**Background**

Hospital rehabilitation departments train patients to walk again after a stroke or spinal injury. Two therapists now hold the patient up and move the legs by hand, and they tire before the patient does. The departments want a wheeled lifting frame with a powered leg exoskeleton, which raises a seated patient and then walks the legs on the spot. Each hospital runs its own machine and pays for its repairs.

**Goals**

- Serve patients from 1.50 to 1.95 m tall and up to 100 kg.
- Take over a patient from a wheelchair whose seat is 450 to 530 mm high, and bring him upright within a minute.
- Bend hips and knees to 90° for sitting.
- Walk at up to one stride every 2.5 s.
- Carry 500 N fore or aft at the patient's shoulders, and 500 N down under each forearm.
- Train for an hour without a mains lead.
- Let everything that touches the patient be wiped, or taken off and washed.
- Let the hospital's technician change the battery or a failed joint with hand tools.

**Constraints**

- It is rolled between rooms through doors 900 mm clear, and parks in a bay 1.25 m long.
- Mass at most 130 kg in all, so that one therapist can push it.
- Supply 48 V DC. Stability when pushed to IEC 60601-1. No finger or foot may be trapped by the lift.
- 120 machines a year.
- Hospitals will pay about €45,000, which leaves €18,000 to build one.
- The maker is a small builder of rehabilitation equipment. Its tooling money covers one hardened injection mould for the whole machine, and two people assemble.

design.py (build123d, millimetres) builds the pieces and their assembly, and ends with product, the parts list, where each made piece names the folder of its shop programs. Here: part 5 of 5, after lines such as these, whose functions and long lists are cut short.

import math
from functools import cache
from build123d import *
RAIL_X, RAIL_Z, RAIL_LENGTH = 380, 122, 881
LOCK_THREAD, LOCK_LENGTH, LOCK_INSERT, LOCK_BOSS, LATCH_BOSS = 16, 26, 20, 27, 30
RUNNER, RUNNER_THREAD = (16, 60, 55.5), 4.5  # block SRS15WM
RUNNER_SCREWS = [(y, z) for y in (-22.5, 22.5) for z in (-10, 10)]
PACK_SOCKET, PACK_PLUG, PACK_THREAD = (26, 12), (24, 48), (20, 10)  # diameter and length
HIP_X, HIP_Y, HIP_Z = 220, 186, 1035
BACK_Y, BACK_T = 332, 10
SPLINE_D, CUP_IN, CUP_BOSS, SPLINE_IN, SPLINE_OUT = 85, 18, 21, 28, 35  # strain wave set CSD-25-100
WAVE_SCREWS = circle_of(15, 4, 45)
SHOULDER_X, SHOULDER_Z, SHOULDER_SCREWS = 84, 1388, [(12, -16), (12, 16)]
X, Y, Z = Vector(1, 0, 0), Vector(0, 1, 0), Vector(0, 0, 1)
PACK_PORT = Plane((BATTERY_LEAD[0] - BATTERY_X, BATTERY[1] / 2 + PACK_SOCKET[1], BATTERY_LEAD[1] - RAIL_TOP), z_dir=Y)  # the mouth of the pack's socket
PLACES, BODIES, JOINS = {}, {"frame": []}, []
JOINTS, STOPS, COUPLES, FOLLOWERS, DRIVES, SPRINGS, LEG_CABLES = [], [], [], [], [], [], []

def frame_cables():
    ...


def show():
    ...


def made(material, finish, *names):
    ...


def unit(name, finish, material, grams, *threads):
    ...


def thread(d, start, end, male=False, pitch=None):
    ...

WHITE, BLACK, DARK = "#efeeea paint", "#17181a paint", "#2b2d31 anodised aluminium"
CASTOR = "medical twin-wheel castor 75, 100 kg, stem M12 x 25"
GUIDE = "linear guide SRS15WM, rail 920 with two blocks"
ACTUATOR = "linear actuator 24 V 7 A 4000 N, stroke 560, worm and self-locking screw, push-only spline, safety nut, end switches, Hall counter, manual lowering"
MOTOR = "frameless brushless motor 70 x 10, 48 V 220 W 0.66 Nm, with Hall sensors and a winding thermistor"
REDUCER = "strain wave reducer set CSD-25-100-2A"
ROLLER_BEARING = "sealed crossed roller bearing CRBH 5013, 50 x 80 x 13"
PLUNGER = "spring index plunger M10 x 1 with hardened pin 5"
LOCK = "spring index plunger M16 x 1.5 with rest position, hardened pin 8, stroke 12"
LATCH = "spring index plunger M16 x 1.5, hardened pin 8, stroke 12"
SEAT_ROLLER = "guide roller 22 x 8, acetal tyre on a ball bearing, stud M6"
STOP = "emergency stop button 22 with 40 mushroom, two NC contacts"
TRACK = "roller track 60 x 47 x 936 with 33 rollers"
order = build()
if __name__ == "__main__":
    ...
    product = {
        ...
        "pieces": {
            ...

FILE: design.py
            **made("aluminium 5052-H32", BLACK, "Trough plate", "Left hip plate", "Right hip plate", "Tray floor", "Tray corner"),
            **made("aluminium 6063-T6", BLACK, "Side rim", "End rim"),
            **made("aluminium 6061-T6", DARK, "Arm clamp", "Pelvis beam", "Back plate", "Footplate", "Link sleeve", "Cuff shell"),
            **made("aluminium 7075-T6", DARK, "Hip slider", "Hip yoke", "Knee yoke", "Link plate", "Thigh collar", "Thigh bar", "Shank bar"),
            **made("aluminium 7075-T6", "aluminium", "Drive housing", "Output hub", "Hub ring", "Motor ring", "End bell", "Ankle fork"),
            **made("stainless steel 303", "stainless steel", "Rotor cup", "Rotor shaft"),
            **made("alloy steel 42CrMo4", "nickel", "Clevis pin", "Heel pin"),
            **made("stainless steel 304", "stainless steel", "Left grip tube", "Right grip tube"),
            **made("spring steel", "blackened steel", "Heel spring", "Toe spring"),
            **made("PC-ABS V0", "#f1f0ec plastic", "Left cover", "Right cover", "Left head shell", "Right head shell"),
            **made("PA12", "#b9bcc2 paint", "Drive cap", "End band"),
            **made("PA12", "black plastic", "Heel cup", "Cuff spacer", "Lead box"),
            **made("PA12", "#efeeea plastic", "Left seat shoe", "Right seat shoe"),
            **made("ABS", "white plastic", "Shell post"),
            **made("plywood", BLACK, "Pad board"),
            **made("foam", "#1b1c1f rubber", "Wide pad", "Trough", "Lumbar cushion", "Back cushion", "Neck cushion", "Thigh pad", "Hip pad"),
            **made("foam", "#d8d7d2 rubber", "Roof gasket"),
            **made("fabric", "#17181a fabric", "Left shoulder strap", "Right shoulder strap", "Sling hanger", "Seat sling", "Side belt", "Hip belt", "Belt webbing",
                   "Waist belt", "Chest belt", "Cuff liner", "Thigh flap", "Calf flap", "Left thigh strap", "Right thigh strap", "Shin pad", "Pad band", "Pierced band",
                   "Band tab", "Foot strap", "Foot tab", "Calf strap", "Shoulder yoke", "Strap tail", "Leg loop"),
            **made("leather", "#1b1c1f leather", "Pad cover"),

            **made("rubber", "#4a4a4c rubber", "Tread", "Heel tread"),
            **made("rubber", "black rubber", "Sole", "Tray mat"),
            **made("FR4", "green", "Joint board", "Power board"),
            "Rail plug": unit("ribbed tube plug 80 x 40", "white plastic", "LDPE", 12),
            "Square plug": unit("ribbed tube plug 40 x 40", "white plastic", "LDPE", 6),
            "Flat plug": unit("ribbed tube plug 40 x 20", "white plastic", "LDPE", 4),
            "Spine plug": unit("ribbed tube plug 80 x 50", "white plastic", "LDPE", 14),
            "Round plug": unit("domed tube plug 25", "white rubber", "silicone", 5),
            "Cable bush": unit("cable grommet 12.5 x 8", "black rubber", "rubber", 1),
            "Relief bush": unit("strain relief grommet 9 x 6", "black rubber", "rubber", 0.5),
            "Thigh cable sleeve": unit("cable sleeve 6 x 8.8 x 10", "black rubber", "rubber", 0.5),
            "Sensor sleeve": unit("cable sleeve 3 x 8.8 x 10", "black rubber", "rubber", 0.5),
            "Lead sleeve": unit("grommet sleeve 4 x 7.2 x 10", "black rubber", "rubber", 0.4),
            "Gland M12": {"bought": "GLAND M12"},
            "Gland nut M12": {"bought": "ISO4035 M12x1.5"},
            "Gland M16": {"bought": "GLAND M16"},
            "Gland nut M16": {"bought": "ISO4035 M16x1.5"},
            "Lock nut M3": {"bought": "ISO10511 M3"},
            "Lock nut M4": {"bought": "ISO10511 M4"},
            "Lock nut M6": {"bought": "ISO7040 M6"},
            "Clinch nut": {"bought": "CLINCH M3"},
            "Stud": {"bought": "STUD M3x8"},
            "Castor stem": unit(CASTOR, "zinc steel", "steel", 110, thread(12, (0, 0, RAIL_Z), (0, 0, RAIL_Z + 25), male=True)),
            "Castor fork": unit(CASTOR, "#e4e2dc plastic", "PA6", 240),
            "Castor wheel": unit(CASTOR, "#cfcdc8 plastic", "PA6", 190),
            "Brake pedal": unit(CASTOR, "#e9b313 plastic", "PA6", 12),
            "Steering pedal": unit(CASTOR, "#2a86b8 plastic", "PA6", 12),
            "Guide rail": unit(GUIDE, "steel", "steel", 2630),
            "Guide block": unit(GUIDE, "steel", "steel", 170, *[thread(4, (RUNNER[0], y, z), (RUNNER[0] - RUNNER_THREAD, y, z)) for y, z in RUNNER_SCREWS]),
            "Datum dowel": {"bought": "ISO2338 4x55"},
            "Slide strip": unit("steel-backed PTFE bearing strip 18 x 1 x 340, friction 0.08, bonded by its back", "dark grey paint", "steel", 45),
            "Actuator case": unit(ACTUATOR, "#2a2c30 plastic", "aluminium", 3200),
            "Actuator rod": unit(ACTUATOR, "stainless steel", "steel", 900),
            "Battery": unit("lithium battery pack 48 V 10 Ah 30 A with protection board, fuse, thermistor, finger-safe power socket and charge socket", "black plastic", "ABS", 2200,
                            thread(PACK_THREAD[0], PACK_PORT.origin, PACK_PORT.origin - Y * PACK_SOCKET[1], pitch=1)),
            "Battery plug": unit("keyed screw-lock power plug M20 x 1, two poles, 60 V 40 A", "black plastic", "PA6", 35, thread(PACK_THREAD[0], (0, 0, 0), (0, 0, -PACK_THREAD[1]), True, 1)),
            "Lift driver": unit("actuator controller 48 V in, 24 V 8 A out, with CAN, enable input, current limit and counter input", "aluminium", "aluminium", 220),
            "Contactor": unit("DC contactor, breaks 50 A at 80 V DC with blow-out magnets, coil 48 V 3 W for 36 to 60 V, mirror contact", "black plastic", "PA6", 190),
            "Shunt regulator": unit("shunt regulator 57 V, 600 W peak, 25 W, with its resistor", "aluminium", "aluminium", 160),
            "Safety edge": unit("self-adhesive pressure-sensitive safety edge 25 x 20 x 310 with 8k2 end resistor", "#d8d7d2 rubber", "rubber", 95),
            "Gait computer": unit("fanless embedded controller 48 V 8 W with radio, safety inputs, three safety outputs, a lift CAN port and two fused and terminated 48 V + CAN ports", "aluminium", "aluminium", 650),
            "Handset": unit("two-key hold-to-run lift handset with stop button (two NC contacts), rail clip and coiled lead", "#55575c plastic", "ABS", 140),
            "Stop button": unit(STOP, "#c0281e plastic", "PA6", 45, thread(22, (0, 0, 0), (0, 0, -32), True, 1)),
            "Stop button nut": unit("ring nut M22 x 1", "black plastic", "PA6", 2, thread(22, (0, 0, 0), (0, 0, 6), pitch=1)),
            "Patient stop": unit("tube-end thumb button 21, two NC contacts", "#26272a plastic", "PA6", 14),
            "Grip": unit("grip sleeve 25 x 32 x 126", "#26272a rubber", "rubber", 45),
            "Clamp lever": unit("adjustable clamp lever M6 x 16", BLACK, "steel", 36, thread(6, (0, 0, 16), (0, 0, 0), male=True)),
            "Clamp knob": unit("star knob 32, M8 x 20 with dog point", "black plastic", "PA6", 26, thread(8, (0, 0, 16), (0, 0, 0), male=True)),
            "Plunger body": unit(PLUNGER, "blackened steel", "steel", 13, thread(10, (0, 0, 10), (0, 0, 1), True, 1)),
            "Plunger pin": unit(PLUNGER, "blackened steel", "steel", 9),
            "Seat lock body": unit(LOCK, "blackened steel", "steel", 40, thread(LOCK_THREAD, (0, 0, LOCK_LENGTH), (0, 0, 0), True, 1.5)),
            "Seat lock pin": unit(LOCK, "blackened steel", "steel", 32),
            "Seat latch body": unit(LATCH, "blackened steel", "steel", 40, thread(LOCK_THREAD, (0, 0, LOCK_LENGTH), (0, 0, 0), True, 1.5)),
            "Seat latch pin": unit(LATCH, "blackened steel", "steel", 32),
            "Roller stud": unit(SEAT_ROLLER, "steel", "steel", 7, thread(6, (0, 0, 0), (0, 0, 9.5), male=True)),
            "Seat roller": unit(SEAT_ROLLER, "white plastic", "acetal (POM)", 6),
            "Ankle bush": unit("flanged steel-backed PTFE bush ISO 3547 10 x 12 x 7, for an H7 bore", "steel", "steel", 3),
            "Roller inner ring": unit(ROLLER_BEARING, "steel", "steel", 130),
            "Roller outer ring": unit(ROLLER_BEARING, "steel", "steel", 160),
            "Inner shim": unit("shim ring 50 x 56, picked from 0.2 to 0.35", "steel", "steel", 0.8),
            "Outer shim": unit("shim ring 71 x 80, picked from 0.2 to 0.35", "steel", "steel", 1.6),
            "Ball inner ring": {"bought": "BEARING 6901"},
            "Ball outer ring": {"bought": "BEARING 6901"},
            "Shaft seal": unit("radial shaft seal 56 x 66 x 5", "black rubber", "rubber NBR", 8),
            "O-ring": {"bought": "ORING 68x1"},
            "Circular spline": unit(REDUCER, "steel", "steel", 115),
            "Flexspline": unit(REDUCER, "steel", "steel", 35),
            "Wave generator": unit(REDUCER, "steel", "steel", 90, *[thread(3, (x, y, SPLINE_OUT), (x, y, SPLINE_IN + 0.5)) for x, y in WAVE_SCREWS]),
            "Motor stator": unit(MOTOR, "copper", "steel", 180),
            "Motor rotor": unit(MOTOR, "steel", "steel", 40),
            "Circlip": {**unit("circlip DIN 471 12 x 1", "blackened steel", "spring steel", 0.5), "flexible": True},
            "E-clip": {"bought": "DIN6799 8"},
            "Heel clip": {"bought": "DIN6799 6"},
            "Stop dowel": unit("hardened dowel pin ISO 8734 8 m6 x 22", "steel", "bearing steel 100Cr6", 9),
            "Encoder rod": unit("non-magnetic dowel pin ISO 2338 A4 6 m6 x 50", "stainless steel", "stainless steel 316", 11),
            "Encoder magnet": {"bought": "MAGNET 6x2.5"},
            "Board spacer": unit("spacer 2.7 x 5 x 4", "white plastic", "PA6", 0.1),
            "Bus socket": unit("Micro-Fit 3.0 header 43650-0600, keyed, 8.5 A a pin", "black plastic", "PA6", 2),
            "Bus plug": unit("Micro-Fit 3.0 receptacle 43645-0600 with latch and crimp contacts", "black plastic", "PA6", 1.5),
            "Bus terminator": unit("Micro-Fit 3.0 blanking plug, six ways, with a 120 ohm CAN terminator", "black plastic", "PA6", 1.5),
            "Sensor socket": unit("JST GH header SM03B-GHS-TB, keyed", "white plastic", "PA6", 0.2),
            "Sensor plug": unit("JST GH housing GHR-03V-S with latch and crimp contacts", "white plastic", "PA6", 0.1),
            "Standoff": {"bought": "STANDOFF M3x8"},
            "Insert M3": {"bought": "INSERT M3x5"},
            "Insert M5": {"bought": "INSERT M5x8"},
            "Plunger insert": unit("knurled heat-set insert M16 x 1.5 x 24", "brass", "brass", 26, thread(LOCK_THREAD, (0, 0, LOCK_LENGTH), (0, 0, 2), pitch=1.5)),
            "Wood insert": unit("screw-in insert for wood M6 x 10", "zinc steel", "steel", 3, thread(6, (0, 0, 0), (0, 0, -10)), thread(10, (0, 0, 0), (0, 0, -10), True, -2)),
            "Rivet nut M4": unit("flush blind rivet nut M4", "zinc steel", "steel", 1, thread(4, (0, 0, 0), (0, 0, -10))),
            "Rivet nut M5": unit("flush blind rivet nut M5", "zinc steel", "steel", 2, thread(5, (0, 0, 0), (0, 0, -11))),
            "Pad spacer": unit("spacer tube 6.6 x 9 x 60", "zinc steel", "steel", 14),
            "Shoe spacer": unit("spacer tube 6.2 x 9 x 41", "zinc steel", "steel", 11),
            "Keeper spacer": unit("spacer tube 6.2 x 9 x 48", "zinc steel", "steel", 13),
            "Seat buffer": unit("rubber buffer 20 x 15 with stud M5 x 10", "#55575c rubber", "rubber", 10, thread(5, (0, 0, 0), (0, 0, -10), male=True)),
            "Strap spacer": unit("spacer 5.3 x 7.5 x 9", "zinc steel", "steel", 2),
            "Insert M6": {"bought": "INSERT M6x10"},
            "Washer": {"bought": "ISO7089 M6"},
            "Wide washer": unit("wide washer ISO 7093 M5", "blackened steel", "steel", 1.5),
            "Main switch": unit("round snap-in rocker switch 20, 60 V 6 A", "black plastic", "PA6", 6),
            "Charge socket": unit("snap-in keyed charge socket 12.5, 60 V 3 A", "black plastic", "PA6", 6),
            "Sole sensor": unit("passive resistive force film insole with heel and toe cells, with a three-core lead on its tail", "black plastic", "PET", 12),
            "Buckle": unit("side release buckle 50 with ladder adjuster, 2 kN", "#3c3d40 plastic", "acetal (POM)", 28),
            "Anchor buckle": unit("two-hole bolt-on cam buckle 50, 5 kN", DARK, "aluminium", 45),
            "Strap eyelet": unit("toothed strap eyelet 5.3 x 8 x 4 with flange 22", "blackened steel", "steel", 6),
            "Track channel": unit(TRACK, "aluminium", "aluminium", 620),
            "Track rollers": unit(TRACK, "black plastic", "acetal (POM)", 430),
            "Bow handle": unit("bow carrying handle 196", "black plastic", "PA6", 110),
            "Black screw M4x10": {"bought": "ISO7380 M4x10", "finish": "blackened steel"},
            "Black screw M5x12": {"bought": "ISO7380 M5x12", "finish": "blackened steel"},
            "Black screw M5x16": {"bought": "ISO7380 M5x16", "finish": "blackened steel"},
            "Black screw M6x12": {"bought": "ISO7380 M6x12", "finish": "blackened steel"},
            "Black screw M6x70": {"bought": "ISO7380 M6x70", "finish": "blackened steel"},
            "Button screw M3x5": {"bought": "ISO7380 M3x5"},
            "Button screw M3x6": {"bought": "ISO7380 M3x6"},
            "Button screw M4x8": {"bought": "ISO7380 M4x8"},
            "Button screw M4x10": {"bought": "ISO7380 M4x10"},
            "Button screw M5x10": {"bought": "ISO7380 M5x10"},
            "Button screw M5x12": {"bought": "ISO7380 M5x12"},
            "Button screw M6x10": {"bought": "ISO7380 M6x10"},
            "Button screw M6x20": {"bought": "ISO7380 M6x20"},
            "Button screw M6x70": {"bought": "ISO7380 M6x70"},
            "Cap screw M2.5x10": {"bought": "ISO4762 M2.5x10"},
            "Cap screw M3x10": {"bought": "ISO4762 M3x10"},
            "Cap screw M3x40": {"bought": "ISO4762 M3x40"},
            "Cap screw M4x10": {"bought": "ISO4762 M4x10"},
            "Cap screw M4x12": {"bought": "ISO4762 M4x12"},
            "Cap screw M4x35": {"bought": "ISO4762 M4x35"},
            "Cap screw M5x30": {"bought": "ISO4762 M5x30"},
            "Cap screw M6x16": {"bought": "ISO4762 M6x16"},
            "Cap screw M6x25": {"bought": "ISO4762 M6x25"},
            "Cap screw M8x20": {"bought": "ISO4762 M8x20"},
            "Cap screw M8x25": {"bought": "ISO4762 M8x25"},
            "Cap screw M10x22": {"bought": "ISO4762 M10x22"},
            "Sunk screw M3x12": {"bought": "ISO10642 M3x12"},
            "Sunk screw M3x16": {"bought": "ISO10642 M3x16"},
            "Sunk screw M4x12": {"bought": "ISO10642 M4x12"},
            "Sunk screw M4x16": {"bought": "ISO10642 M4x16"},
            "Sunk screw M5x12": {"bought": "ISO10642 M5x12"},
            "Sunk screw M5x25": {"bought": "ISO10642 M5x25"},
            "Sunk screw M6x16": {"bought": "ISO10642 M6x16"},
            "Sunk screw M6x20": {"bought": "ISO10642 M6x20"},
            "Sunk screw M6x30": {"bought": "ISO10642 M6x30"},
            "Tapping screw 2.9x19": {"bought": "TAPPING 2.9x19"},
        },
        "bodies": BODIES,
        "joins": JOINS,
        "joints": JOINTS,
        "stops": STOPS,
        "couples": COUPLES,
        "followers": FOLLOWERS,
        "springs": SPRINGS,
        # With a 100 kg patient's leg a hip needs 37 N m in gait. While he sits and rises his feet stay on the walkway; only the empty legs are held in the air.
        "drives": DRIVES,
        # The patient hangs in the sling from the pelvis beam; the legs' share of that weight is left on it
        "tools": [{"on": "Pelvis beam-1", "at": [0, HIP_Y, HIP_Z], "payload_kg": 100}],
        # Supply and signals
        # 48 V pack (54.6 full), fused at 30 A: the battery lead plugs into it last, and runs to the power board and its 25 A fuse; the lead from the hood's charge socket plugs in too.
        # 48 V logic rail, 2 A fuse, through the main switch: loop cable to the gait computer (8 W), and the two stop channels.
        # 48 V drive rail, 20 A peak, through two DC contactors in series: trunk cable to the computer's two leg ports, and feed cable to the lift driver.
        # The shunt regulator lies on the drives' side of the contactors and takes what the motors give back above 57 V.
        # Each leg cable carries 48 V (10 A peak) and CAN to the hip's board; the thigh's cable carries them on to the knee's. Each board draws 5 A at most.
        # Each joint board makes 12 V and 3.3 V, drives its motor (5 A, 10 A peak) by one lead of phases, Hall wires and thermistor, and reads its current both ways.
        # The angle chip is on that board, and a crystal clocks its CAN. The computer terminates one end of each leg's bus, a plug in the knee's board the other.
        # Each sole sensor is a passive film: three cores, gripped at the end band and the footplate, to its own socket on the knee's board; 3.3 V through 10k, 0.33 mA a cell.
        # 24 V, 8 A from the lift driver: motor cable to the actuator with its end switches and counter.
        # Lift bus cable: CAN and a wired enable from the gait computer, which alone commands the lift and reads its height and current.
        # The handset's keys are requests, by its coiled lead, the power board and the loop cable. The safety edge, by its own lead, and the sole sensors stop a descent.
        # The stop buttons on the handset, on the head box and in both grips each open both channels; each channel then passes a safety output of the computer and
        # feeds one contactor's coil by the loop cable. Any button, or either contactor, cuts all five drives.
        # The computer latches a stop. It closes again only on a reset, with both mirror contacts shut, after its third output has charged the rail through 47 ohms.
        "cables": frame_cables() + LEG_CABLES,
        "order": order,
        "show": show(),
        "carries": [{"on": ["Hanger bar-1"], "newtons": 1000}],
        "beside": ["Tray floor-1"],  # the walkway lies loose on the floor between the rails
        "spec": {"grams": 105000, "volts": 48,
                 "loads": [{"on": "Back plate-1", "newtons": 500, "way": [0, k, 0], "at": [0, BACK_Y, SHOULDER_Z]} for k in (-1, 1)]},  # the trunk slumps or thrusts
    }
